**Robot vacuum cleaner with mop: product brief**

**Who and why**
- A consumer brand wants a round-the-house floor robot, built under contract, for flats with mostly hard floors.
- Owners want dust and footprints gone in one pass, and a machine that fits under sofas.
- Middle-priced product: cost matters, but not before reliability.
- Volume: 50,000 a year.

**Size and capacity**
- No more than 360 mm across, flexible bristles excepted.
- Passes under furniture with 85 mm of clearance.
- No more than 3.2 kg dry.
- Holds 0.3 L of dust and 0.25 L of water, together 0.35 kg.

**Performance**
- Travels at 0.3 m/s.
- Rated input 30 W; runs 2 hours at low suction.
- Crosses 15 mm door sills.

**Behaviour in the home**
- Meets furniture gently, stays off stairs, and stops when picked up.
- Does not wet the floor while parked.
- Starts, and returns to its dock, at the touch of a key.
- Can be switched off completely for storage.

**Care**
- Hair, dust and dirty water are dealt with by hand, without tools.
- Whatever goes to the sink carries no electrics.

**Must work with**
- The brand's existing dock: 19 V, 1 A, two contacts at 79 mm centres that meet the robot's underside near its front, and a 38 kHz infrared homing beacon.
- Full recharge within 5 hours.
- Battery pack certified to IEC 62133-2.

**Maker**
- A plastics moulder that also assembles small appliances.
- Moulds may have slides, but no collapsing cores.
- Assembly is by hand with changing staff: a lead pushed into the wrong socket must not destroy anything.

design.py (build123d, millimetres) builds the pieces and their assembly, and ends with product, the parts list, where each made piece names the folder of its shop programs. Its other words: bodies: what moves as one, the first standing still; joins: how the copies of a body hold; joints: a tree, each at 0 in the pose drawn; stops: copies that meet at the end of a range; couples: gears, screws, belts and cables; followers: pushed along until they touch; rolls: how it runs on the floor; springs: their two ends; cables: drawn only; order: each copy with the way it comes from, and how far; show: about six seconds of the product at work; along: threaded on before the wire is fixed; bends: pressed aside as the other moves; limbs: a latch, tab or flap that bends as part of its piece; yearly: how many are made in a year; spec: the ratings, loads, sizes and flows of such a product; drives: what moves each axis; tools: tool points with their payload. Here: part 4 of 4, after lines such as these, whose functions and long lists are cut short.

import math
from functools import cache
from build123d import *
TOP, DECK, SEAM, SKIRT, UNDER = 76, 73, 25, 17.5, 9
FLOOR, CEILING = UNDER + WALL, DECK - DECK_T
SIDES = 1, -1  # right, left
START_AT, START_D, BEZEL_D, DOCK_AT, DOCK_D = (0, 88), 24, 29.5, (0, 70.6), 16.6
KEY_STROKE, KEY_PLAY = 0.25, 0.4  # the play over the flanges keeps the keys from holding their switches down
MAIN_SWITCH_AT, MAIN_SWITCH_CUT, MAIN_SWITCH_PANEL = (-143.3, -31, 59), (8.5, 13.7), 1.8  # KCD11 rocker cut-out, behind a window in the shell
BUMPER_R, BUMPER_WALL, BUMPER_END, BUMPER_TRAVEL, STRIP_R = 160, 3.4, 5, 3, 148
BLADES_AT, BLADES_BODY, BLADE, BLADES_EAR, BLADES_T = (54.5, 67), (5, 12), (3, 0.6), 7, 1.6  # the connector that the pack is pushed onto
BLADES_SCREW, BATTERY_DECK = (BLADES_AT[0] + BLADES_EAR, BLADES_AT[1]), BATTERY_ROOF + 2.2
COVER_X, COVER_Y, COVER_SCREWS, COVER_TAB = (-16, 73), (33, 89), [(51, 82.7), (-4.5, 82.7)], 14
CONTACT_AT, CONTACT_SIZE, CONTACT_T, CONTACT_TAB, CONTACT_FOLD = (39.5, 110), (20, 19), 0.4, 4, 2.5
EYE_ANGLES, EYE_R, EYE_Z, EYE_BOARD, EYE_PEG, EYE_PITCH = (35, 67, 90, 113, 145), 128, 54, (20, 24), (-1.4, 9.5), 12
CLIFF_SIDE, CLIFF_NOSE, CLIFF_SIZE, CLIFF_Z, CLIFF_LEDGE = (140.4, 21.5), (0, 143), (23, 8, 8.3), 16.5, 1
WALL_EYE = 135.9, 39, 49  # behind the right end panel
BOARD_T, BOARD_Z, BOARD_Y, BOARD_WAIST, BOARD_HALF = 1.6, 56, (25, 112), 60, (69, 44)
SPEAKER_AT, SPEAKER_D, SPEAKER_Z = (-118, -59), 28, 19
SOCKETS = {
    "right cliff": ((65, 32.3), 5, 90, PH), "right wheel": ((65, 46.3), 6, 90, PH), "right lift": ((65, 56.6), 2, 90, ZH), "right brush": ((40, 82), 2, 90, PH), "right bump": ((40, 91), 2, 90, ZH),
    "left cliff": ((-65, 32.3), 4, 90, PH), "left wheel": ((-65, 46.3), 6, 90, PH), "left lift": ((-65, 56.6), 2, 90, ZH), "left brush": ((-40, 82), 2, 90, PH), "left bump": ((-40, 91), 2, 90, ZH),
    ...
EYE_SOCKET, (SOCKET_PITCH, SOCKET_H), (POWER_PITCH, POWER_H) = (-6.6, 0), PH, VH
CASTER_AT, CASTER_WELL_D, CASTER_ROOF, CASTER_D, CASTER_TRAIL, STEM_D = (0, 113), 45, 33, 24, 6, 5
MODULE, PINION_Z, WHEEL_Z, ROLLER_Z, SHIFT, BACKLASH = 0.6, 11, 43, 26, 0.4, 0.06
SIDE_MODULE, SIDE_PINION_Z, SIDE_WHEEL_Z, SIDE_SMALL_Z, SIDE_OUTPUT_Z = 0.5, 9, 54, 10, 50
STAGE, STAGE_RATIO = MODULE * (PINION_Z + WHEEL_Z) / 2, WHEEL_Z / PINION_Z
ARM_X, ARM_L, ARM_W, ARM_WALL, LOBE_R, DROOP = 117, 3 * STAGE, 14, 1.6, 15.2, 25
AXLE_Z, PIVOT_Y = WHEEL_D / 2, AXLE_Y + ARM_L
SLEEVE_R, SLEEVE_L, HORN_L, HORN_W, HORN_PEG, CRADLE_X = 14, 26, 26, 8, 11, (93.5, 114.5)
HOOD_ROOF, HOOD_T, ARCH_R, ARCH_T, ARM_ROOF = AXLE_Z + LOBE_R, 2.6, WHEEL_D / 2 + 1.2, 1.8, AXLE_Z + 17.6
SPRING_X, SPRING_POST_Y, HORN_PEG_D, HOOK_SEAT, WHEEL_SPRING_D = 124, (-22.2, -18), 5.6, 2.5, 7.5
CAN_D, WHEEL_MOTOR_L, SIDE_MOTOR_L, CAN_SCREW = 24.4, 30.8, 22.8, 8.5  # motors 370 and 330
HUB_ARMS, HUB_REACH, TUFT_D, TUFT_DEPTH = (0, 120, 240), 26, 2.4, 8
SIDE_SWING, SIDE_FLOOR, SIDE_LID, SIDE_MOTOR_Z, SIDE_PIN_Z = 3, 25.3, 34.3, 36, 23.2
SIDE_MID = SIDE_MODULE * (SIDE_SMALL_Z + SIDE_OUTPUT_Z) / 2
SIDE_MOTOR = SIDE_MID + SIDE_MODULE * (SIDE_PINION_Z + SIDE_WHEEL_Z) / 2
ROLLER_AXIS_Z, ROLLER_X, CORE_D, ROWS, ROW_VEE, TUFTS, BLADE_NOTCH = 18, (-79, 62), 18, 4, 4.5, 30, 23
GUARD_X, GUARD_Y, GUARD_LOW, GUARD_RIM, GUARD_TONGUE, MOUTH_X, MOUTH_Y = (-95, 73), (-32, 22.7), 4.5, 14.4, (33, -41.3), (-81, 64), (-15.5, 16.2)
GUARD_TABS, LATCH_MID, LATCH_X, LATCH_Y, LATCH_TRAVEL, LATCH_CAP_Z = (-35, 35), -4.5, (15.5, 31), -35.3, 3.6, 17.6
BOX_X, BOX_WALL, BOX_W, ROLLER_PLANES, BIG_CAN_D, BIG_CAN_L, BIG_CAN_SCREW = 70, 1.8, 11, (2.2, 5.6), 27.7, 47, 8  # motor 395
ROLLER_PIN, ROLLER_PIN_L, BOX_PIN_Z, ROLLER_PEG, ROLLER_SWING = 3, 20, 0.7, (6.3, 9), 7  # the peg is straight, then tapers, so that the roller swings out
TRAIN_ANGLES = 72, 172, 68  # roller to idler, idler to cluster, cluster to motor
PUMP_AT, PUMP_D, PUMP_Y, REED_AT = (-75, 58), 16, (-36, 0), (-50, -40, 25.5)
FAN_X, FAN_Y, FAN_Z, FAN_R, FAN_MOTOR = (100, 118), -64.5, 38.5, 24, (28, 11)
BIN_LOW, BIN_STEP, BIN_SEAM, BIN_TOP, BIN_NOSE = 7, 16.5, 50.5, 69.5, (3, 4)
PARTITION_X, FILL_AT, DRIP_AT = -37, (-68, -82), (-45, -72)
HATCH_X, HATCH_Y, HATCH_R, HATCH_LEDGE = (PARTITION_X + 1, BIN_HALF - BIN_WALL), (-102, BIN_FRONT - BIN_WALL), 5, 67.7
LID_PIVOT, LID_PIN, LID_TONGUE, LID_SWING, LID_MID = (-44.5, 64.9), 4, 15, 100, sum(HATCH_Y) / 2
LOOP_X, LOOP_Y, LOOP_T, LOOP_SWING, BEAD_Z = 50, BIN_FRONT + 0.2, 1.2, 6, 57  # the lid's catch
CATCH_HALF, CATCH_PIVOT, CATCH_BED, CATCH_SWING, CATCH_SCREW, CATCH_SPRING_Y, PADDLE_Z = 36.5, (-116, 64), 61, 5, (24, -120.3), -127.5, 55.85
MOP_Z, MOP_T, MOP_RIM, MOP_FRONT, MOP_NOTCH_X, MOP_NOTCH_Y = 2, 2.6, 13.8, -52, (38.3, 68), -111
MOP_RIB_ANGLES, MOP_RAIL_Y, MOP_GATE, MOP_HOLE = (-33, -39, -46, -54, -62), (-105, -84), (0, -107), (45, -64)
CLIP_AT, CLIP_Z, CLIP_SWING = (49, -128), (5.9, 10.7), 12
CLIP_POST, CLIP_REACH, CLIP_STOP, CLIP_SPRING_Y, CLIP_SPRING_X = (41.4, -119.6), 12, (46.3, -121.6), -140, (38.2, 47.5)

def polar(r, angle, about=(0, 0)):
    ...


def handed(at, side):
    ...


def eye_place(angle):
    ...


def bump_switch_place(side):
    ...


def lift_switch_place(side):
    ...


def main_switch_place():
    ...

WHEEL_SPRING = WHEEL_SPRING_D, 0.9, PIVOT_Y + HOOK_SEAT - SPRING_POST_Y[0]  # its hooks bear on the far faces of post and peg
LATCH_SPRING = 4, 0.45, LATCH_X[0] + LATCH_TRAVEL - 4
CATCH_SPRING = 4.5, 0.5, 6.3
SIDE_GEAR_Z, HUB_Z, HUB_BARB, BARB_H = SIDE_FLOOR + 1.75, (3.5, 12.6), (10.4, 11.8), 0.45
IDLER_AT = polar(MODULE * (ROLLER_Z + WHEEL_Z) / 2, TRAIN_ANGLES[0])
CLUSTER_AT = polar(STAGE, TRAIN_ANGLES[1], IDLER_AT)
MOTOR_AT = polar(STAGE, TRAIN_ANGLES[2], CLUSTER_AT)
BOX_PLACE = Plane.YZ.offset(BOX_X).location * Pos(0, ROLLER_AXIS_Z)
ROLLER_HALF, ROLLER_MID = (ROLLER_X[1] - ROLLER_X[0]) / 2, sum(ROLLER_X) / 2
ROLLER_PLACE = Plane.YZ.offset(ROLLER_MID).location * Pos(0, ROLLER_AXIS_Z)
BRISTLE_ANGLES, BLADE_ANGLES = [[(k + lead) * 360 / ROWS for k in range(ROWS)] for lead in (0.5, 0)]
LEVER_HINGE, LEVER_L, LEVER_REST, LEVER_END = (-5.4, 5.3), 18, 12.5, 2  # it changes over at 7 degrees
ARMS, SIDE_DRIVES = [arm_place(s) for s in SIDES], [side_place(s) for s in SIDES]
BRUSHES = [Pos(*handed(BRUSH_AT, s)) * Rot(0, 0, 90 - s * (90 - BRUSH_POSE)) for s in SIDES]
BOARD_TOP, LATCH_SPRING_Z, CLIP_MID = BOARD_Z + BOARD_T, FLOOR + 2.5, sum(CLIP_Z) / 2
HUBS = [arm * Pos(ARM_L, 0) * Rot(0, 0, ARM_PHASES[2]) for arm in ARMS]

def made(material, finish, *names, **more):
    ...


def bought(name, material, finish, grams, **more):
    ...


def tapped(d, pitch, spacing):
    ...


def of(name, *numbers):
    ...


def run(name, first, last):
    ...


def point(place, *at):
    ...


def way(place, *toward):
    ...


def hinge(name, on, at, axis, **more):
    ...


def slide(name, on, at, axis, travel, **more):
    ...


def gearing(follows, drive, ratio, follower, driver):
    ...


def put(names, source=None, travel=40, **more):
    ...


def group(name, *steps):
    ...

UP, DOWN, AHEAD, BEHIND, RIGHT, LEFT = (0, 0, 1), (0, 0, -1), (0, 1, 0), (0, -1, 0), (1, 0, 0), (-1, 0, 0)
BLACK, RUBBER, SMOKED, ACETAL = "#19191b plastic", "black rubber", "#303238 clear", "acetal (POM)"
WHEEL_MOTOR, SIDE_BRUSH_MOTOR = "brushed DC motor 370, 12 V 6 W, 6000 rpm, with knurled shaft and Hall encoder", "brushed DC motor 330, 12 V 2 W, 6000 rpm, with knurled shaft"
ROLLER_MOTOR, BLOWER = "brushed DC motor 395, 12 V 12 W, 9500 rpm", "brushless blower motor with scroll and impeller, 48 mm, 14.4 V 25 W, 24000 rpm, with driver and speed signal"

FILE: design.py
MICROSWITCH, TACT = "microswitch 12.8 x 6.5 x 5.8 with 18 mm lever, 3 A", "SMD push switch 6 x 6, 5 high, 1.6 N, 12 V 50 mA"

pieces = {
    **made("ABS", BLACK, "Chassis", "Upper shell", "Bumper", "Bumper strip", "Battery cover", "Right wheel cover", "Left wheel cover", "Wheel"),
    **made("ABS", BLACK, "Roller housing", "Roller guard", "Latch cap", "Container latch", "Port liner", "Mop plate", "Sensor carrier"),
    **made("ABS", "#d8d8d2 plastic", "Roller core", "Roller drive cap", "Roller idle cap"),
    **made("ABS", "silver paint", "Button bezel", "Start button", "Dock button"),
    **made("PC", "#0b090a plastic", "Window band"),  # passes infrared
    **made("PC", BLACK, "Top plate"),
    **made("PC", SMOKED, "Container body", "Container top", "Container lid"),
    **made(ACETAL, "white plastic", "Cluster gear", "Axle gear", "Idler gear", "Roller gear", "Side cluster gear"),
    **made(ACETAL, BLACK, "Right gear arm", "Left gear arm", "Arm lid", "Caster fork", "Side output gear", "Side brush hub", "Guard latch", "Bearing block"),
    **made(ACETAL, "#77777a plastic", "Mop clip"),
    **made("PA6", BLACK, "Caster roller", "Roller gear case", "Roller gear lid", "Side gear case", "Side gear lid"),
    **made("PA6", "white plastic", "Wheel pinion"),
    **made("TPE", "#46464a rubber", "Tyre"),
    **made("rubber NBR", RUBBER, "Bumper pad", "Lid seal", "Port flap", "Filter gasket"),
    **made("rubber NBR", RUBBER, "Inlet flap", flexible=True),
    **made("rubber NBR", "#55555a rubber", "Scraper"),
    **made("rubber NBR", "#d8d8d2 rubber", "Roller blade"),
    **made("silicone", "grey rubber", "Fill plug", "Pump nipple"),
    **made("foam", "black foam", "Duct gasket", "Blower gasket", "Battery pad"),
    **made("fabric", "#a6d8f0 fabric", "Mop cloth"),
    **made("felt", "dark grey felt", "Felt washer"),
    **made("brass C360", "brass", "Roller pinion", "Side pinion"),
    **made("brass C260", "nickel", "Charging pad", set=True),
    **made("cold-heading steel C10C", "zinc steel", "Wheel axle", "Caster stem"),
    **made("cold-heading steel C10C", "nickel", "Caster pin", "Roller pin"),
    **made("stainless spring steel 301", "stainless steel", "Bumper spring", flexible=True),
    **made("spring steel", "steel", "Wheel spring"),
    **made("stainless steel 304", "stainless steel", "Latch spring", "Catch spring", "Clip spring"),
    **made("FR4", "green", "Main board", "Sensor board"),
    "Wheel motor": bought(WHEEL_MOTOR, "steel", "zinc steel", 52, threads=tapped(3, 0.5, CAN_SCREW)),
    "Wheel rotor": bought(WHEEL_MOTOR, "steel", "steel", 3),
    "Side motor": bought(SIDE_BRUSH_MOTOR, "steel", "zinc steel", 38, threads=tapped(2, 0.4, CAN_SCREW)),
    "Side rotor": bought(SIDE_BRUSH_MOTOR, "steel", "steel", 0.6),
    "Roller motor": bought(ROLLER_MOTOR, "steel", "zinc steel", 98, threads=tapped(2.5, 0.45, BIG_CAN_SCREW)),
    "Roller rotor": bought(ROLLER_MOTOR, "steel", "steel", 1.5),
    "Blower": bought(BLOWER, "PBT-GF30", "black plastic", 62),
    "Impeller": bought(BLOWER, "PBT-GF30", "grey plastic", 14),
    "Pump": bought("micro diaphragm air pump 5 V 0.6 W", "steel", "zinc steel", 18),
    "Battery": bought("lithium-ion pack 4S1P 18650, 14.4 V 2600 mAh, with protection board, thermistor and three-way socket", "steel", "blue plastic", 200),
    "Battery connector": bought("three-blade battery connector, pitch 3.96, 7 A, with screw ear", "pa6", "black plastic", 1.5),
    "Duckbill valve": bought("silicone duckbill check valve for a 5 mm hole, opens at 20 mbar", "silicone", "grey rubber", 0.1),
    "Microswitch": bought(MICROSWITCH, "pbt", "black plastic", 0.5),
    "Switch lever": bought(MICROSWITCH, "stainless steel 301", "stainless steel", 0.1),
    "Tact switch": bought(TACT, "pa6", "black plastic", 0.25),
    "Tact plunger": bought(TACT, "pom", "grey plastic", 0.03),
    "Main switch": bought("snap-in rocker switch KCD11, 15 x 10.5, cut-out 13.5 x 8.5, 6 A 125 V", "pa6", "black plastic", 2),
    "Infrared module": bought("infrared reflective sensor module 3.3 V, emitter and receiver", "PC", "#0b090a plastic", 2.5),
    "Reed switch": bought("moulded reed switch 14 x 3, 0.5 A", "pbt", "black plastic", 0.3),
    "Speaker": bought("film-cone speaker 28 mm, 8 ohm, 0.5 W", "steel", "zinc steel", 6),
    "HEPA filter": bought("pleated HEPA H12 filter cassette 107 x 51 x 14, with carbon layer and pull tab", "paper", "#3a3a3e plastic", 18),
    "Mesh filter": bought("nylon mesh prefilter tray 110 x 54", "PA6", "#2c2c30 plastic", 7),
    "Bristle tuft": bought("nylon bristle tuft, 60 long, set to droop 10", "PA6", "black plastic", 0.4, flexible=True),
    "Bristle row": bought("nylon bristle tufts, 10 high, thirty to a row", "PA6", "black plastic", 2.5, flexible=True),
    "Hook patch": bought("self-adhesive hook tape 37 x 16", "PA6", "#232325 plastic", 0.4),
    "Grommet": bought("rubber damping grommet 8 x 3.2 x 5.5", "rubber", RUBBER, 0.3),
    "Axle bush": bought("sintered bronze bush 5 x 9 x 8", "sintered bronze", "bronze", 2.3),
    "Roller bush": bought("sintered bronze bush 3 x 6 x 4", "sintered bronze", "bronze", 0.55),
    "Flange screw": bought("washer-head tapping screw 2.9 x 8", "steel", "zinc steel", 0.8, threads=[{"male": True, "d": 2.9, "pitch": -1.3, "from": [0, 0, 0], "to": [0, 0, -8]}]),
    **{name: {"bought": standard} for name, standard in {
        "Case screw": "TAPPING 2.9x13", "Housing screw": "TAPPING 2.9x9.5", "Small screw": "TAPPING 2.2x9.5", "Short screw": "TAPPING 2.2x6.5", "Long screw": "TAPPING 2.2x16", "Switch screw": "TAPPING 1.8x10",
        "Wheel motor screw": "ISO7045 M3x5", "Side motor screw": "ISO7045 M2x4", "Roller motor screw": "ISO7045 M2.5x5",  # set with thread locker
        "Gear pin": "ISO2338 2x12", "Axle clip": "DIN6799 3.2", "Stem clip": "DIN6799 4", "Roller clip": "DIN6799 2.3", "Magnet": "MAGNET 6x1"}.items()},
}

bodies = {
    "frame": ["Chassis-1"],
    "bumper": ["Bumper-1", "Window band-1", "Bumper pad-1", "Bumper strip-1", *run("Small screw", 21, 26)],
    "caster": ["Caster fork-1", "Caster stem-1", "Stem clip-1", "Caster pin-1"],
    "caster roller": ["Caster roller-1"],
    "roller": ["Roller core-1", "Roller drive cap-1", "Roller idle cap-1", "Roller pin-1", "Roller clip-1", "Roller gear-1", *run("Roller blade", 1, ROWS), *run("Bristle row", 1, ROWS)],
    "roller idler": ["Idler gear-1"],
    "roller cluster": ["Cluster gear-5"],
    "roller rotor": ["Roller rotor-1", "Roller pinion-1"],
    "fan": ["Impeller-1"],
    "container": ["Container body-1", "Container top-1", "Catch spring-1", "Fill plug-1", *of("Duckbill valve", 1, 2), "Inlet flap-1", "Port flap-1", "Port liner-1",
                  "HEPA filter-1", "Filter gasket-1", "Mesh filter-1", "Magnet-1", *of("Flange screw", 1, 2, 5, 6)],
    "lid": ["Container lid-1", "Lid seal-1"],
    "mop": ["Mop plate-1", *run("Hook patch", 1, 4), "Mop cloth-1", *of("Flange screw", 3, 4), *of("Clip spring", 1, 2)],
    "catch": ["Container latch-1"],
    "start key": ["Start button-1", "Tact plunger-1"],
    "dock key": ["Dock button-1", "Tact plunger-2"],
}
joints = [
    slide("bumper", "frame", (0, BUMPER_R, SEAM), BEHIND, BUMPER_TRAVEL),  # a bump from one side also shifts it sideways in its flared slots
    hinge("caster", "frame", (*CASTER_AT, CASTER_ROOF + 4), UP),
    hinge("caster roller", "caster", (0, CASTER_AT[1] - CASTER_TRAIL, CASTER_D / 2), LEFT),
    hinge("roller", "frame", (ROLLER_MID, 0, ROLLER_AXIS_Z), LEFT),
    hinge("roller idler", "frame", point(BOX_PLACE, *IDLER_AT, 7), LEFT),
    hinge("roller cluster", "frame", point(BOX_PLACE, *CLUSTER_AT, 5), LEFT),
    hinge("roller rotor", "frame", point(BOX_PLACE, *MOTOR_AT, 0), LEFT),
    hinge("fan", "frame", (FAN_X[1], FAN_Y, FAN_Z), RIGHT),
    slide("container", "frame", (0, -100, BIN_STEP), BEHIND, 115, comes_out=True, after={"catch": CATCH_SWING}),
    hinge("catch", "container", (0, *CATCH_PIVOT), RIGHT, range=[0, CATCH_SWING]),
    hinge("lid", "container", (LID_PIVOT[0], LID_MID, LID_PIVOT[1]), BEHIND, range=[0, LID_SWING], after={"catch": CATCH_SWING, "container": 115, "lid catch": LOOP_SWING}),
    slide("mop", "container", (0, sum(MOP_RAIL_Y) / 2, BIN_LOW + 2), BEHIND, 115, comes_out=True, after={"right clip": CLIP_SWING, "left clip": CLIP_SWING}),
    # in its play, above 0, a key lifts off its plunger
    *[slide(name, "frame", (*at, TOP), DOWN, KEY_STROKE, range=[-KEY_PLAY, KEY_STROKE]) for name, at in (("start key", START_AT), ("dock key", DOCK_AT))],
]
stops = [
    *[{"joint": "bumper", "at": at, "between": ["Bumper strip-1", "Chassis-1"]} for at in (0, BUMPER_TRAVEL)],
    *[{"joint": "catch", "at": at, "between": ["Container latch-1", "Container top-1"]} for at in (0, CATCH_SWING)],
    *[{"joint": "lid", "at": at, "between": ["Container lid-1", "Container top-1"]} for at in (0, LID_SWING)],
    {"joint": "start key", "at": -KEY_PLAY, "between": ["Start button-1", "Button bezel-1"]},
    {"joint": "dock key", "at": -KEY_PLAY, "between": ["Dock button-1", "Top plate-1"]},
    *[{"joint": key, "at": KEY_STROKE, "between": [f"Tact plunger-{n}", f"Tact switch-{n}"]} for n, key in ((1, "start key"), (2, "dock key"))],
]
limbs = [
    {"name": "lid catch", "of": "Container lid-1", "box": [[LOOP_X - 11, LOOP_Y - 0.2, BEAD_Z - 3], [LOOP_X + 11, LOOP_Y + 7, HATCH_LEDGE - 0.5]],
     "at": [LOOP_X, LOOP_Y + LOOP_T / 2, HATCH_LEDGE - 0.5], "axis": list(RIGHT), "range": [0, LOOP_SWING]},
]
couples = [
    gearing("roller idler", "roller", ROLLER_Z / WHEEL_Z, "Idler gear-1", "Roller gear-1"),
    gearing("roller cluster", "roller idler", STAGE_RATIO, "Cluster gear-5", "Idler gear-1"),
    gearing("roller rotor", "roller cluster", STAGE_RATIO, "Roller pinion-1", "Cluster gear-5"),
]
drives = [
    {"joint": "roller", "by": ["Roller motor-1", "Roller rotor-1"], "rated": 0.06, "peak": 0.1, "speed": 5400},  # the peak is the cut-off's
    {"joint": "fan", "by": ["Blower-1", "Impeller-1"], "rated": 0.007, "peak": 0.012, "speed": 126000},  # firmware's cap, 21,000 rpm
]
springs = [
    {"copy": "Catch spring-1", "from": ["container", [0, CATCH_SPRING_Y, CATCH_BED]], "to": ["catch", [0, CATCH_SPRING_Y, CATCH_BED + CATCH_SPRING[2]]]},
]
followers = []
joins = [
    *[["Top plate-1", other, "glue"] for other in ("Upper shell-1", "Button bezel-1")], ["Main switch-1", "Chassis-1", "snap"],
    *[["Bumper-1", other, "glue"] for other in ("Window band-1", "Bumper pad-1")],
    *[["Chassis-1", other, "glue"] for other in ("Battery pad-1", "Speaker-1", *run("Infrared module", 1, 4), *of("Felt washer", 1, 2))],
    *[["Chassis-1", grommet, "press"] for grommet in of("Grommet", 1, 2)], *[["Main board-1", tact, "solder"] for tact in of("Tact switch", 1, 2)],
    *[["Chassis-1", pad, "stake"] for pad in of("Charging pad", 1, 2)],  # their tabs are folded over
    *[["Blower-1", grommet, "press"] for grommet in run("Grommet", 1, 3)], ["Blower-1", "Blower gasket-1", "glue"],
    ["Caster fork-1", "Caster stem-1", "press"], ["Caster fork-1", "Caster pin-1", "snap"],
    *[["Roller housing-1", other, "glue"] for other in ("Duct gasket-1", "Pump-1", "Reed switch-1")], ["Pump-1", "Pump nipple-1", "press"],
    *[["Roller core-1", other, "glue"] for other in ("Roller drive cap-1", "Roller idle cap-1")], ["Roller idle cap-1", "Roller pin-1", "overmould"],
    *[["Roller core-1", blade, "glue"] for blade in run("Roller blade", 1, ROWS)], *[["Roller core-1", row, "press"] for row in run("Bristle row", 1, ROWS)],
    ["Bearing block-1", "Roller bush-1", "press"], ["Roller rotor-1", "Roller pinion-1", "press"], ["Roller guard-1", "Scraper-1", "glue"],
    *[["Roller gear case-1", pin, "press"] for pin in of("Gear pin", 7, 8)],
    ["Container body-1", "Container top-1", "weld"],  # ultrasonic; the bead that melts is not drawn
    ["Container lid-1", "Lid seal-1", "glue"], ["Container body-1", "Duckbill valve-1", "press"],
    *[["Container top-1", other, "press"] for other in ("Fill plug-1", "Duckbill valve-2")],  # the plug is pulled out by its tab, and has no joint
    *[["Container body-1", flap, "glue"] for flap in ("Inlet flap-1", "Port flap-1")],  # along the top edge only; suction swings the inlet's open and holds the port's shut
    *[["Container body-1", other, "glue"] for other in ("Port liner-1", "Magnet-1")], ["HEPA filter-1", "Filter gasket-1", "glue"], *[["Mop plate-1", patch, "glue"] for patch in run("Hook patch", 1, 4)],
    *[["Mop cloth-1", patch, "linked"] for patch in run("Hook patch", 1, 4)],  # hooks through loops; the cloth is peeled off for washing
]
modules = []

for n, (s, hand) in enumerate(zip(SIDES, ("right", "left")), 1):
    arm, drive, gear_arm_copy = ARMS[n - 1], SIDE_DRIVES[n - 1], f"{hand.title()} gear arm-1"
    one, two = (lambda name: f"{name}-{n}"), (lambda name: of(name, 2 * n - 1, 2 * n))
    (first, second), side_pin = two("Cluster gear"), f"Gear pin-{n + 4}"
    tufts, lid_screws, out, inward = run("Bristle tuft", 3 * n - 2, 3 * n), run("Small screw", 4 * n - 3, 4 * n), (s, 0, 0), (-s, 0, 0)
    bodies |= {
        f"{hand} arm": [gear_arm_copy, one("Arm lid"), one("Wheel motor"), one("Axle bush"), *two("Wheel motor screw"), *two("Gear pin"), *lid_screws],
        f"{hand} wheel": [one(name) for name in ("Wheel", "Tyre", "Wheel axle", "Axle gear", "Axle clip")],
        f"{hand} second gear": [second], f"{hand} first gear": [first], f"{hand} wheel rotor": [one("Wheel rotor"), one("Wheel pinion")],
        f"{hand} brush": [one("Side output gear"), one("Side brush hub"), *tufts],
        f"{hand} brush gear": [one("Side cluster gear")], f"{hand} brush rotor": [one("Side rotor"), one("Side pinion")],
        f"{hand} latch": [one("Guard latch")], f"{hand} clip": [one("Mop clip")], f"{hand} bump lever": [one("Switch lever")], f"{hand} lift lever": [f"Switch lever-{n + 2}"],
    }
    bump, lift = bump_switch_place(s), lift_switch_place(s)
    joints += [
        hinge(f"{hand} arm", "frame", point(arm, 0, 0, -13), RIGHT, range=[0, DROOP], lifted=True),
        *[hinge(f"{hand} {name}", f"{hand} arm", point(arm, k * STAGE, 0, 5), LEFT) for k, name in enumerate(("wheel rotor", "first gear", "second gear", "wheel"))],
        *[hinge(f"{hand} {name}", "frame", point(drive, x, 0, SIDE_GEAR_Z), (0, 0, s)) for x, name in ((0, "brush"), (SIDE_MID, "brush gear"), (SIDE_MOTOR, "brush rotor"))],
        slide(f"{hand} latch", "frame", (LATCH_MID + s * LATCH_X[1], LATCH_Y, FLOOR), inward, LATCH_TRAVEL),
        hinge(f"{hand} clip", "mop", (*handed(CLIP_AT, s), CLIP_MID), (0, 0, -s), range=[0, CLIP_SWING]),
        *[hinge(f"{hand} {name} lever", "frame", point(place, *LEVER_HINGE), way(place, *DOWN), range=[0, LEVER_REST - LEVER_END]) for name, place in (("bump", bump), ("lift", lift))],
    ]
    stops += [{"joint": f"{hand} arm", "at": at, "between": [gear_arm_copy, "Chassis-1"]} for at in (0, DROOP)]
    stops += [{"joint": f"{hand} latch", "at": at, "between": [one("Guard latch"), "Roller guard-1"]} for at in (0, LATCH_TRAVEL)]
    stops += [{"joint": f"{hand} clip", "at": at, "between": [one("Mop clip"), "Mop plate-1"]} for at in (0, CLIP_SWING)]
    couples += [
        gearing(f"{hand} second gear", f"{hand} wheel", STAGE_RATIO, second, one("Axle gear")),
        gearing(f"{hand} first gear", f"{hand} second gear", STAGE_RATIO, first, second),
        gearing(f"{hand} wheel rotor", f"{hand} first gear", STAGE_RATIO, one("Wheel pinion"), first),
        gearing(f"{hand} brush gear", f"{hand} brush", SIDE_OUTPUT_Z / SIDE_SMALL_Z, one("Side cluster gear"), one("Side output gear")),
        gearing(f"{hand} brush rotor", f"{hand} brush gear", SIDE_WHEEL_Z / SIDE_PINION_Z, one("Side pinion"), one("Side cluster gear")),
    ]
    drives += [
        {"joint": f"{hand} wheel", "by": [one("Wheel motor"), one("Wheel rotor")], "rated": 0.13, "peak": 0.4, "speed": 505},  # the peak is the bridge's limit, which spares the teeth
        {"joint": f"{hand} brush", "by": [one("Side motor"), one("Side rotor")], "rated": 0.03, "peak": 0.12, "speed": 1020},
    ]
    followers += [{"joint": f"{hand} bump lever", "between": [one("Switch lever"), "Bumper-1"], "toward": -1}, {"joint": f"{hand} lift lever", "between": [f"Switch lever-{n + 2}", gear_arm_copy], "toward": -1}]
    springs += [
        {"copy": one("Wheel spring"), "from": ["frame", [s * SPRING_X, SPRING_POST_Y[0], AXLE_Z + HORN_L]], "to": [f"{hand} arm", [s * SPRING_X, SPRING_POST_Y[0] + WHEEL_SPRING[2], AXLE_Z + HORN_L]]},
        {"copy": one("Latch spring"), "from": ["frame", [LATCH_MID + s * 4.05, LATCH_Y, LATCH_SPRING_Z]], "to": [f"{hand} latch", [LATCH_MID + s * (4.05 + LATCH_SPRING[2]), LATCH_Y, LATCH_SPRING_Z]]},
        {"copy": one("Clip spring"), "from": ["mop", [s * CLIP_SPRING_X[0], CLIP_SPRING_Y, CLIP_MID]], "to": [f"{hand} clip", [s * CLIP_SPRING_X[1], CLIP_SPRING_Y, CLIP_MID]]},
    ]
    joins += [[gear_arm_copy, other, "press"] for other in (one("Axle bush"), *two("Gear pin"))] + [[one("Side gear case"), side_pin, "press"]]
    joins += [[one("Side brush hub"), tuft, "press"] for tuft in tufts]  # each is driven in with a wire staple
    joins += [[one(a), one(b), how] for a, b, how in (("Wheel rotor", "Wheel pinion", "press"), ("Wheel axle", "Axle gear", "press"), ("Wheel axle", "Wheel", "press"), ("Tyre", "Wheel", "overmould"),
                                                    ("Side rotor", "Side pinion", "press"), ("Side brush hub", "Side output gear", "snap"))]
    modules += [
        group(f"{hand} wheel", put(one("Wheel")), put(one("Tyre"), inward)),
        group(f"{hand} arm", put(gear_arm_copy), put(one("Axle bush"), inward), put([one("Wheel motor"), one("Wheel rotor")], inward), put(two("Wheel motor screw"), out), put(one("Wheel pinion"), out),
              put(two("Gear pin"), out), put(one("Wheel axle"), out), put(first, out), put(second, out), put(one("Axle gear"), out), put(one("Arm lid"), out), put(lid_screws, out), put(f"@{hand} wheel", inward, 50),
              put(one("Axle clip"), path=[way(HUBS[n - 1], -4.7, 0, 0), [-20 * s, 0, 0]])),
        group(f"{hand} side motor", put(one("Side gear lid")), put([one("Side motor"), one("Side rotor")], UP), put(two("Side motor screw"), DOWN), put(one("Side pinion"), DOWN)),
        group(f"{hand} side drive", put(one("Side gear case")), put(side_pin, UP), put(one("Side output gear"), UP), put(one("Side cluster gear"), UP), put(f"@{hand} side motor", UP)),
        group(f"{hand} brush", put(one("Side brush hub")), *[put(tuft, way(BRUSHES[n - 1], *polar(1, a), 0)) for a, tuft in zip(HUB_ARMS, tufts)]),
    ]

order = [
    *modules,
    group("caster roller", put("Caster roller-1"), put("Caster pin-1", RIGHT)),
    group("caster", put("Caster fork-1"), put("Caster stem-1", UP), put("@caster roller", DOWN)),
    group("idle cap", put("Roller pin-1"), put("Roller idle cap-1", RIGHT)),
    group("bearing", put("Bearing block-1"), put("Roller bush-1", RIGHT)),
    group("roller", put("Roller core-1"), *[put(f"{name}-{k}", way(ROLLER_PLACE, *polar(1, a), 0)) for name, angles in (("Bristle row", BRISTLE_ANGLES), ("Roller blade", BLADE_ANGLES)) for k, a in enumerate(angles, 1)],
          put("Roller drive cap-1", RIGHT), put("@idle cap", LEFT), put("@bearing", LEFT), put("Roller clip-1", BEHIND)),
    group("roller drive", put("Roller gear case-1"), put(["Roller motor-1", "Roller rotor-1"], LEFT), put(of("Roller motor screw", 1, 2), RIGHT), put("Roller pinion-1", RIGHT), put(of("Gear pin", 7, 8), RIGHT),
          put("Cluster gear-5", RIGHT), put("Idler gear-1", RIGHT), put("Roller gear-1", RIGHT), put("Roller gear lid-1", RIGHT), put(of("Small screw", 31, 32), RIGHT)),
    group("head", put("Roller housing-1"), put("@roller drive", RIGHT, 60), put(of("Long screw", 1, 2), RIGHT), put("Duct gasket-1", BEHIND), put("Reed switch-1", UP), put("Pump-1", UP), put("Pump nipple-1", BEHIND),
          put("@roller", DOWN, turn={"at": [ROLLER_X[1] + ROLLER_PEG[0] - 1, 0, ROLLER_AXIS_Z], "axis": list(BEHIND), "angle": ROLLER_SWING}, path=[[-7, 0, -0.9], [0, 0, -40]])),
    group("guard", put("Roller guard-1"), put("Scraper-1", DOWN)),
    group("blower", put(["Blower-1", "Impeller-1"]), put(of("Grommet", 1, 2), DOWN), put("Grommet-3", UP), put("Blower gasket-1", LEFT)),
    group("main board", put("Main board-1"), put(["Tact switch-1", "Tact plunger-1"], UP), put(["Tact switch-2", "Tact plunger-2"], UP)),
    group("filter", put("HEPA filter-1"), put("Filter gasket-1", DOWN)),
    group("lid", put("Container lid-1"), put("Lid seal-1", DOWN)),
    group("container", put("Container body-1"), put("Duckbill valve-1", UP, 60), put("Inlet flap-1", UP), put("Port flap-1", BEHIND), put("Port liner-1", BEHIND), put("Magnet-1", AHEAD), put("Container top-1", UP), put("Duckbill valve-2", AHEAD),
          put("Catch spring-1", UP), put("Container latch-1", UP), put(of("Flange screw", 1, 2), UP), put("Mesh filter-1", UP), put("@filter", UP), put("@lid", UP), put(of("Flange screw", 5, 6), UP), put("Fill plug-1", UP)),
    *[group(f"{hand} clip", put(f"Mop clip-{n}"), put(f"Clip spring-{n}", toward)) for n, hand, toward in ((1, "right", LEFT), (2, "left", RIGHT))],
    group("mop", put("Mop plate-1"), put(run("Hook patch", 1, 4), DOWN)),
    group("top plate", put("Top plate-1"), put("Button bezel-1", DOWN)),
    group("shell", put("Upper shell-1"), put("Start button-1", UP), put("Dock button-1", UP), put("@top plate", UP)),
    group("sensors", put("Sensor carrier-1"), put(run("Sensor board", 1, 5), DOWN), put(run("Short screw", 5, 9), DOWN)),
    group("bumper", put("Bumper-1"), put("Window band-1", AHEAD, 160), put("Bumper pad-1", AHEAD, 160)),
    put("Chassis-1"), put(of("Charging pad", 1, 2), DOWN), put(run("Infrared module", 1, 3), UP, 60), put(["Battery pad-1", *of("Felt washer", 1, 2)], DOWN, 60), put("Speaker-1", UP, 60),
    put("@caster", DOWN, 50), put("Stem clip-1", UP), put("Bumper spring-1", UP), put(of("Small screw", 29, 30), UP),
    put("@guard", DOWN, turn={"at": [0, GUARD_Y[1], FLOOR], "axis": list(RIGHT), "angle": 12}, path=[[0, -4, -1], [0, 0, -30]]),
    put(of("Guard latch", 1, 2), UP, 70), put(of("Latch spring", 1, 2), UP, 70), put("Latch cap-1", UP, 70), put(run("Short screw", 10, 12), UP, 70),
    put("Battery connector-1", UP), put("Short screw-13", UP), put("@head", UP, 80), put(run("Housing screw", 1, 4), UP, 60),
    put(["@right side drive", "@left side drive"], UP, 70), put(run("Small screw", 15, 20), UP),
    put(["@right arm", "@left arm"], DOWN, 80), put(["Right wheel cover-1", "Left wheel cover-1"], DOWN), put(run("Small screw", 9, 14), DOWN),
    put(of("Wheel spring", 1, 2), UP), put("Infrared module-4", RIGHT), put("Main switch-1", LEFT),
    *[put([f"Microswitch-{n}", f"Switch lever-{n}"], UP, 50) for n in range(1, 5)], put(run("Switch screw", 1, 4), UP, 50),
    put("@blower", UP, 70), put("@main board", UP), put(run("Short screw", 1, 4), UP), put("@sensors", UP), put(run("Short screw", 14, 17), UP),  # all leads are plugged in now, from above
    put("@bumper", AHEAD, 170), put("Bumper strip-1", DOWN), put(run("Small screw", 21, 26), DOWN),
    put("@container", BEHIND, 130),
    put("@shell", UP, 60), put(run("Case screw", 1, 6), DOWN, 50),
    put("Battery-1", DOWN, 60), put("Battery cover-1", DOWN, turn={"at": [0, COVER_Y[0], UNDER], "axis": list(LEFT), "angle": 12}, path=[[0, 2.8, -0.6], [0, 0, -30]]), put(of("Small screw", 27, 28), DOWN),
    put(["@right brush", "@left brush"], DOWN), put("@mop", BEHIND, 130),
    put(["@right clip", "@left clip"], DOWN), put(of("Flange screw", 3, 4), DOWN),
    put("Mop cloth-1", DOWN),
]

BEND, RUN_Z, POWER_Z = 3.5, CEILING - 1.5, BOARD_TOP + POWER_H  # bend radius in diameters; the leads run under the deck
CORES = {1: "red plastic", -1: "black plastic"}


def lead(d, finish, *corners):
    """A lead along straight runs, with its corners rounded."""
    corners = [Vector(c) for c in corners]
    runs = [(b - a).normalized() for a, b in zip(corners, corners[1:])]
    points = [(corners[0], runs[0])]
    for corner, before, after in zip(corners[1:], runs, runs[1:]):
        back = BEND * d * math.tan(math.radians(before.get_angle(after)) / 2)
        points += [(corner - before * back, before), (corner + after * back, after)]
    return {"d": d, "finish": finish, "through": [["frame", list(at), list(toward)] for at, toward in points + [(corners[-1], runs[-1])]]}


def plugged(name, pin=0):
    """From a socket's mouth up to the deck; pin counts half pitches from the middle."""
    at, _, angle, (pitch, height) = SOCKETS[name]
    at = polar(pin * pitch / 2, angle, at)
    return (*at, BOARD_TOP + height), (*at, RUN_Z)


def dropped(x, y, z, level=RUN_Z):
    return (x, y, level), (x, y, z)


def ribbon(*corners):
    return lead(1.2, "grey plastic", *corners)


def pair(d, route):
    return [lead(d, finish, *route(e)) for e, finish in CORES.items()]


def switch_tag(place, e, level):
    """Down onto one of a microswitch's two tags that are used."""
    x, y, z = point(place, 2.54 * (-e - 1), -4, 0)
    return dropped(x, y, z + 0.6, level)


def roller_tag(e):
    place = BOX_PLACE * Pos(*MOTOR_AT) * Rot(0, 0, TRAIN_ANGLES[2])
    return [point(place, 0, -e * 0.35 * BIG_CAN_D, -BIG_CAN_L - back) for back in (10 - e, 2.5)]


def blower_route(pin, e):
    (x, _, _), _ = start = plugged("blower", pin)
    y, lane, end = 18 + 1.5 * e, 88 + 1.5 * e, FAN_X[1] + 4 + 2 * e
    return [*start, (x, y, RUN_Z), (lane, y, RUN_Z), (lane, e - 28, RUN_Z), (end, e - 43, RUN_Z), *dropped(end, FAN_Y, FAN_Z + FAN_MOTOR[0] / 2)]

def switch_route(e):
    x, place, level = SOCKETS["switch"][0][0] + e * POWER_PITCH / 2, main_switch_place().location, 65 + e
    y, tab = MAIN_SWITCH_AT[1], 2.5 * (e + 1)
    return [(x, BOARD_Y[0], POWER_Z), (x, 15 - e, POWER_Z), (-90 + e, 15 - e, level), (-90 + e, y, level), (-106, y, level), point(place, 0, tab, -23), point(place, 0, tab, -16.5)]


# Supply
#   BAT   pack, 12 to 16.8 V, on three blades (7 A): red and black 18 AWG and the thermistor's lead to a VH plug (10 A), then a 6.3 A fuse
#   VM    BAT through the main switch (6 A, 18 AWG, VH plug), which cuts every drive: 1.3 A on average, 2 A at the most suction that firmware allows, 5.3 A with all motors at their limits
#   +5V   step-down converter, 1 A, fed through diodes from VM and from the dock, so the dock wakes a flat robot: pump and speaker; +3V3 from +5V, 0.5 A: processor, Wi-Fi, gyroscope, sensors and their emitters
#   DOCK  19 V 1 A from the two pads, on a two-way EH plug (3 A), through a CN3704 charger and the main switch into the pack: it needs no processor, trickles a flat pack, and holds 0.67 A, 16.8 V within 1 % and the thermistor's limits
# Drives, on PH plugs (2 A) unless named; the brushed motors are pulsed to 12 V at most
#   wheel motors       a DRV8871 bridge each, limited to 0.58 A, which brakes by shorting; a pair each, and a three-core ribbon to the Hall encoder, in a six-way plug
#   roller motor       low-side MOSFET, flyback diode and shunt, cut off at 1.4 A; a pair, on the outer pins of a three-way EH plug (3 A) that fits no other socket
#   side brush motors  a low-side MOSFET, flyback diode and shunt each, cut off after a second at 0.25 A (0.3 A stalled); a pair each
#   blower             its own driver on VM, 1.75 A at 24,000 rpm, 1.2 A at the 21,000 that firmware allows; a pair, and a twin lead for speed command and speed signal, in a four-way EH plug (3 A)
#   pump, speaker      a low-side MOSFET each on +5V; a pair each, in a three-way plug, the speaker's a ZH (1 A)
# Inputs
#   five sensor boards   a three-core and a two-core ribbon each: the echo to an analogue input, the 38 kHz receiver for the dock's beacon to a digital one
#   three cliff modules, the wall module   a four-core ribbon each, to analogue inputs
#   two bump and two lift switches, the container's reed switch   a pair each, in a two-way ZH plug, to inputs with pull-ups
#   start and dock keys   on the main board; either key stops the drives, and so does a lift switch, which trips at 17 of the 20 mm that a wheel can drop, once it has stayed closed for 0.5 s: a sill closes it for less
cables = [
    *[ribbon(*plugged(f"eye {n}", 2 * e), *dropped(*point(eye_place(a), EYE_SOCKET[0], -e * SOCKET_PITCH, BOARD_T + SOCKET_H))) for n, a in enumerate(EYE_ANGLES, 1) for e in CORES],
    ribbon(*plugged("nose cliff"), *dropped(-23, 122, 43), *dropped(-6, CLIFF_NOSE[1] + 2, CLIFF_Z + CLIFF_SIZE[2], 43)),
    ribbon(*plugged("right cliff", 4), (112, WALL_EYE[1] - 3, RUN_Z - 2.5), *dropped(WALL_EYE[0] + 3, WALL_EYE[1], WALL_EYE[2] + CLIFF_SIZE[0] / 2, RUN_Z - 2.5)),
    *[lead(1.2, finish, *blower_route(pin, e)) for pin, e, finish in ((-3, -1, CORES[1]), (-1, 0, CORES[-1]), (2, 1, "grey plastic"))],
    *pair(1.2, lambda e: [*plugged("pads", e), *dropped(24 + 3 * e, 118, 48.5), *dropped(e * CONTACT_AT[0], CONTACT_AT[1] + 8, FLOOR + CONTACT_T, 48.5)]),
    *pair(1.2, lambda e: [*plugged("roller", 2 * e), *dropped(13 + e, 19, 55 + 1.5 * e), *roller_tag(e)]),
    *pair(1, lambda e: [*plugged("pump", e - 1), (PUMP_AT[0] + 5 * e, 11 - e, RUN_Z), (PUMP_AT[0] + 5 * e, 11 - e, PUMP_AT[1]), (PUMP_AT[0] + 5 * e, PUMP_Y[1] + 2.5, PUMP_AT[1])]),
    *pair(1, lambda e: [*plugged("reed", e), *dropped(-41 + e, 19, 43), *dropped(REED_AT[0] + 6 * e, REED_AT[1], REED_AT[2] + 1.5, 43)]),
    *pair(1, lambda e: [*plugged("speaker", e - 1), (-87 + e, 19 - e, RUN_Z), (-87 + e, -31 - e, RUN_Z), (-112 + e, -33 - e, RUN_Z), *dropped(-112 + 1.5 * e, SPEAKER_AT[1] + 7, SPEAKER_Z + 3)]),
    *pair(1.6, switch_route),
    *[lead(d, finish, (SOCKETS["battery"][0][0], y, POWER_Z), *dropped(BLADES_AT[0], y, BATTERY_DECK + BLADES_T, POWER_Z))
      for d, finish, y in ((1.6, CORES[1], BLADES_AT[1] - POWER_PITCH), (1, "white plastic", BLADES_AT[1]), (1.6, CORES[-1], BLADES_AT[1] + POWER_PITCH))],
]
for s, hand, arm, drive in zip(SIDES, ("right", "left"), ARMS, SIDE_DRIVES):
    for pin, e, finish in ((-5, -1, CORES[1]), (-3, 0, CORES[-1]), (1, 1, "grey plastic")):
        wheel_lead = lead(1.1, finish, *plugged(f"{hand} wheel", pin), *dropped(s * (81.8 + 1.15 * e), PIVOT_Y + 2 * e, HOOD_ROOF + 8))
        wheel_lead["through"].append([f"{hand} arm", point(arm, 7.8, -4 * s, 1.15 * e - WHEEL_MOTOR_L - 4.4), list(DOWN)])
        cables.append(wheel_lead)
    cables += [
        ribbon(*plugged(f"{hand} cliff", -1), (s * 112, 30, RUN_Z - 2.5), *dropped(*handed(CLIFF_SIDE, s), CLIFF_Z + CLIFF_SIZE[2], RUN_Z - 2.5)),
        *pair(1, lambda e: [*plugged(f"{hand} brush", e), *dropped(*point(drive, SIDE_MOTOR, -s * e * 0.35 * CAN_D, SIDE_MOTOR_Z + SIDE_MOTOR_L + 2.5))]),
        *pair(1, lambda e: [*plugged(f"{hand} bump", e), *dropped(s * (51 - e), 102 + 0.3 * e, 42), (s * (56.3 - e), 114, 42), *switch_tag(bump_switch_place(s), e, 42)]),
        *pair(1, lambda e: [*plugged(f"{hand} lift", e), (s * 90, 53 + e, RUN_Z), *switch_tag(lift_switch_place(s), -e, RUN_Z)]),
    ]

product = {
    "name": "Robot vacuum cleaner with mop",
    "yearly": 50000,
    "pieces": pieces, "bodies": bodies, "joins": joins, "joints": joints, "limbs": limbs, "stops": stops, "couples": couples, "followers": followers, "springs": springs, "drives": drives, "cables": cables, "order": order,
    "bends": [["Bumper spring-1", "Bumper-1"]],
    "rolls": {"along": list(AHEAD), "wheels": [["right wheel", "Tyre-1"], ["left wheel", "Tyre-2"], ["caster roller", "Caster roller-1"]]},
    "tools": [{"on": "Container body-1", "at": [-39, -92, 39], "payload_kg": 0.35}],  # 0.25 L of water and 0.3 L of dust; the cloth carries the water's weight, which presses it to the floor
    "show": [
        {"move": {"start key": KEY_STROKE}, "seconds": 0.3},
        {"move": {"start key": 0}, "light": True, "seconds": 0.3},
        {"move": {"roll": 300, "right brush": 1080, "left brush": 1080, "roller": 2160, "fan": 7200}, "seconds": 2.6, "steady": True},
        {"move": {"bumper": BUMPER_TRAVEL}, "seconds": 0.2},
        {"move": {"bumper": 0, "roll": 150, "caster": 180, "right brush": 1440, "left brush": 1440, "roller": 2880, "fan": 9600}, "seconds": 1.2},
        {"move": {"catch": CATCH_SWING}, "seconds": 0.3},
        {"move": {"container": 40}, "seconds": 1.1},
    ],
    "spec": {"size": [None, None, TOP], "grams": 2850,
             "volts": 14.4, "watts": 30, "run_hours": 2,  # 30 W is the rated input; the two hours are at low suction, 19 W on average
             "flows": [{"of": "water", "bar": 0.02, "in": [*FILL_AT, BIN_TOP - 10], "out": [*MOP_HOLE, MOP_Z + 1], "bore": 0.5}]},
}
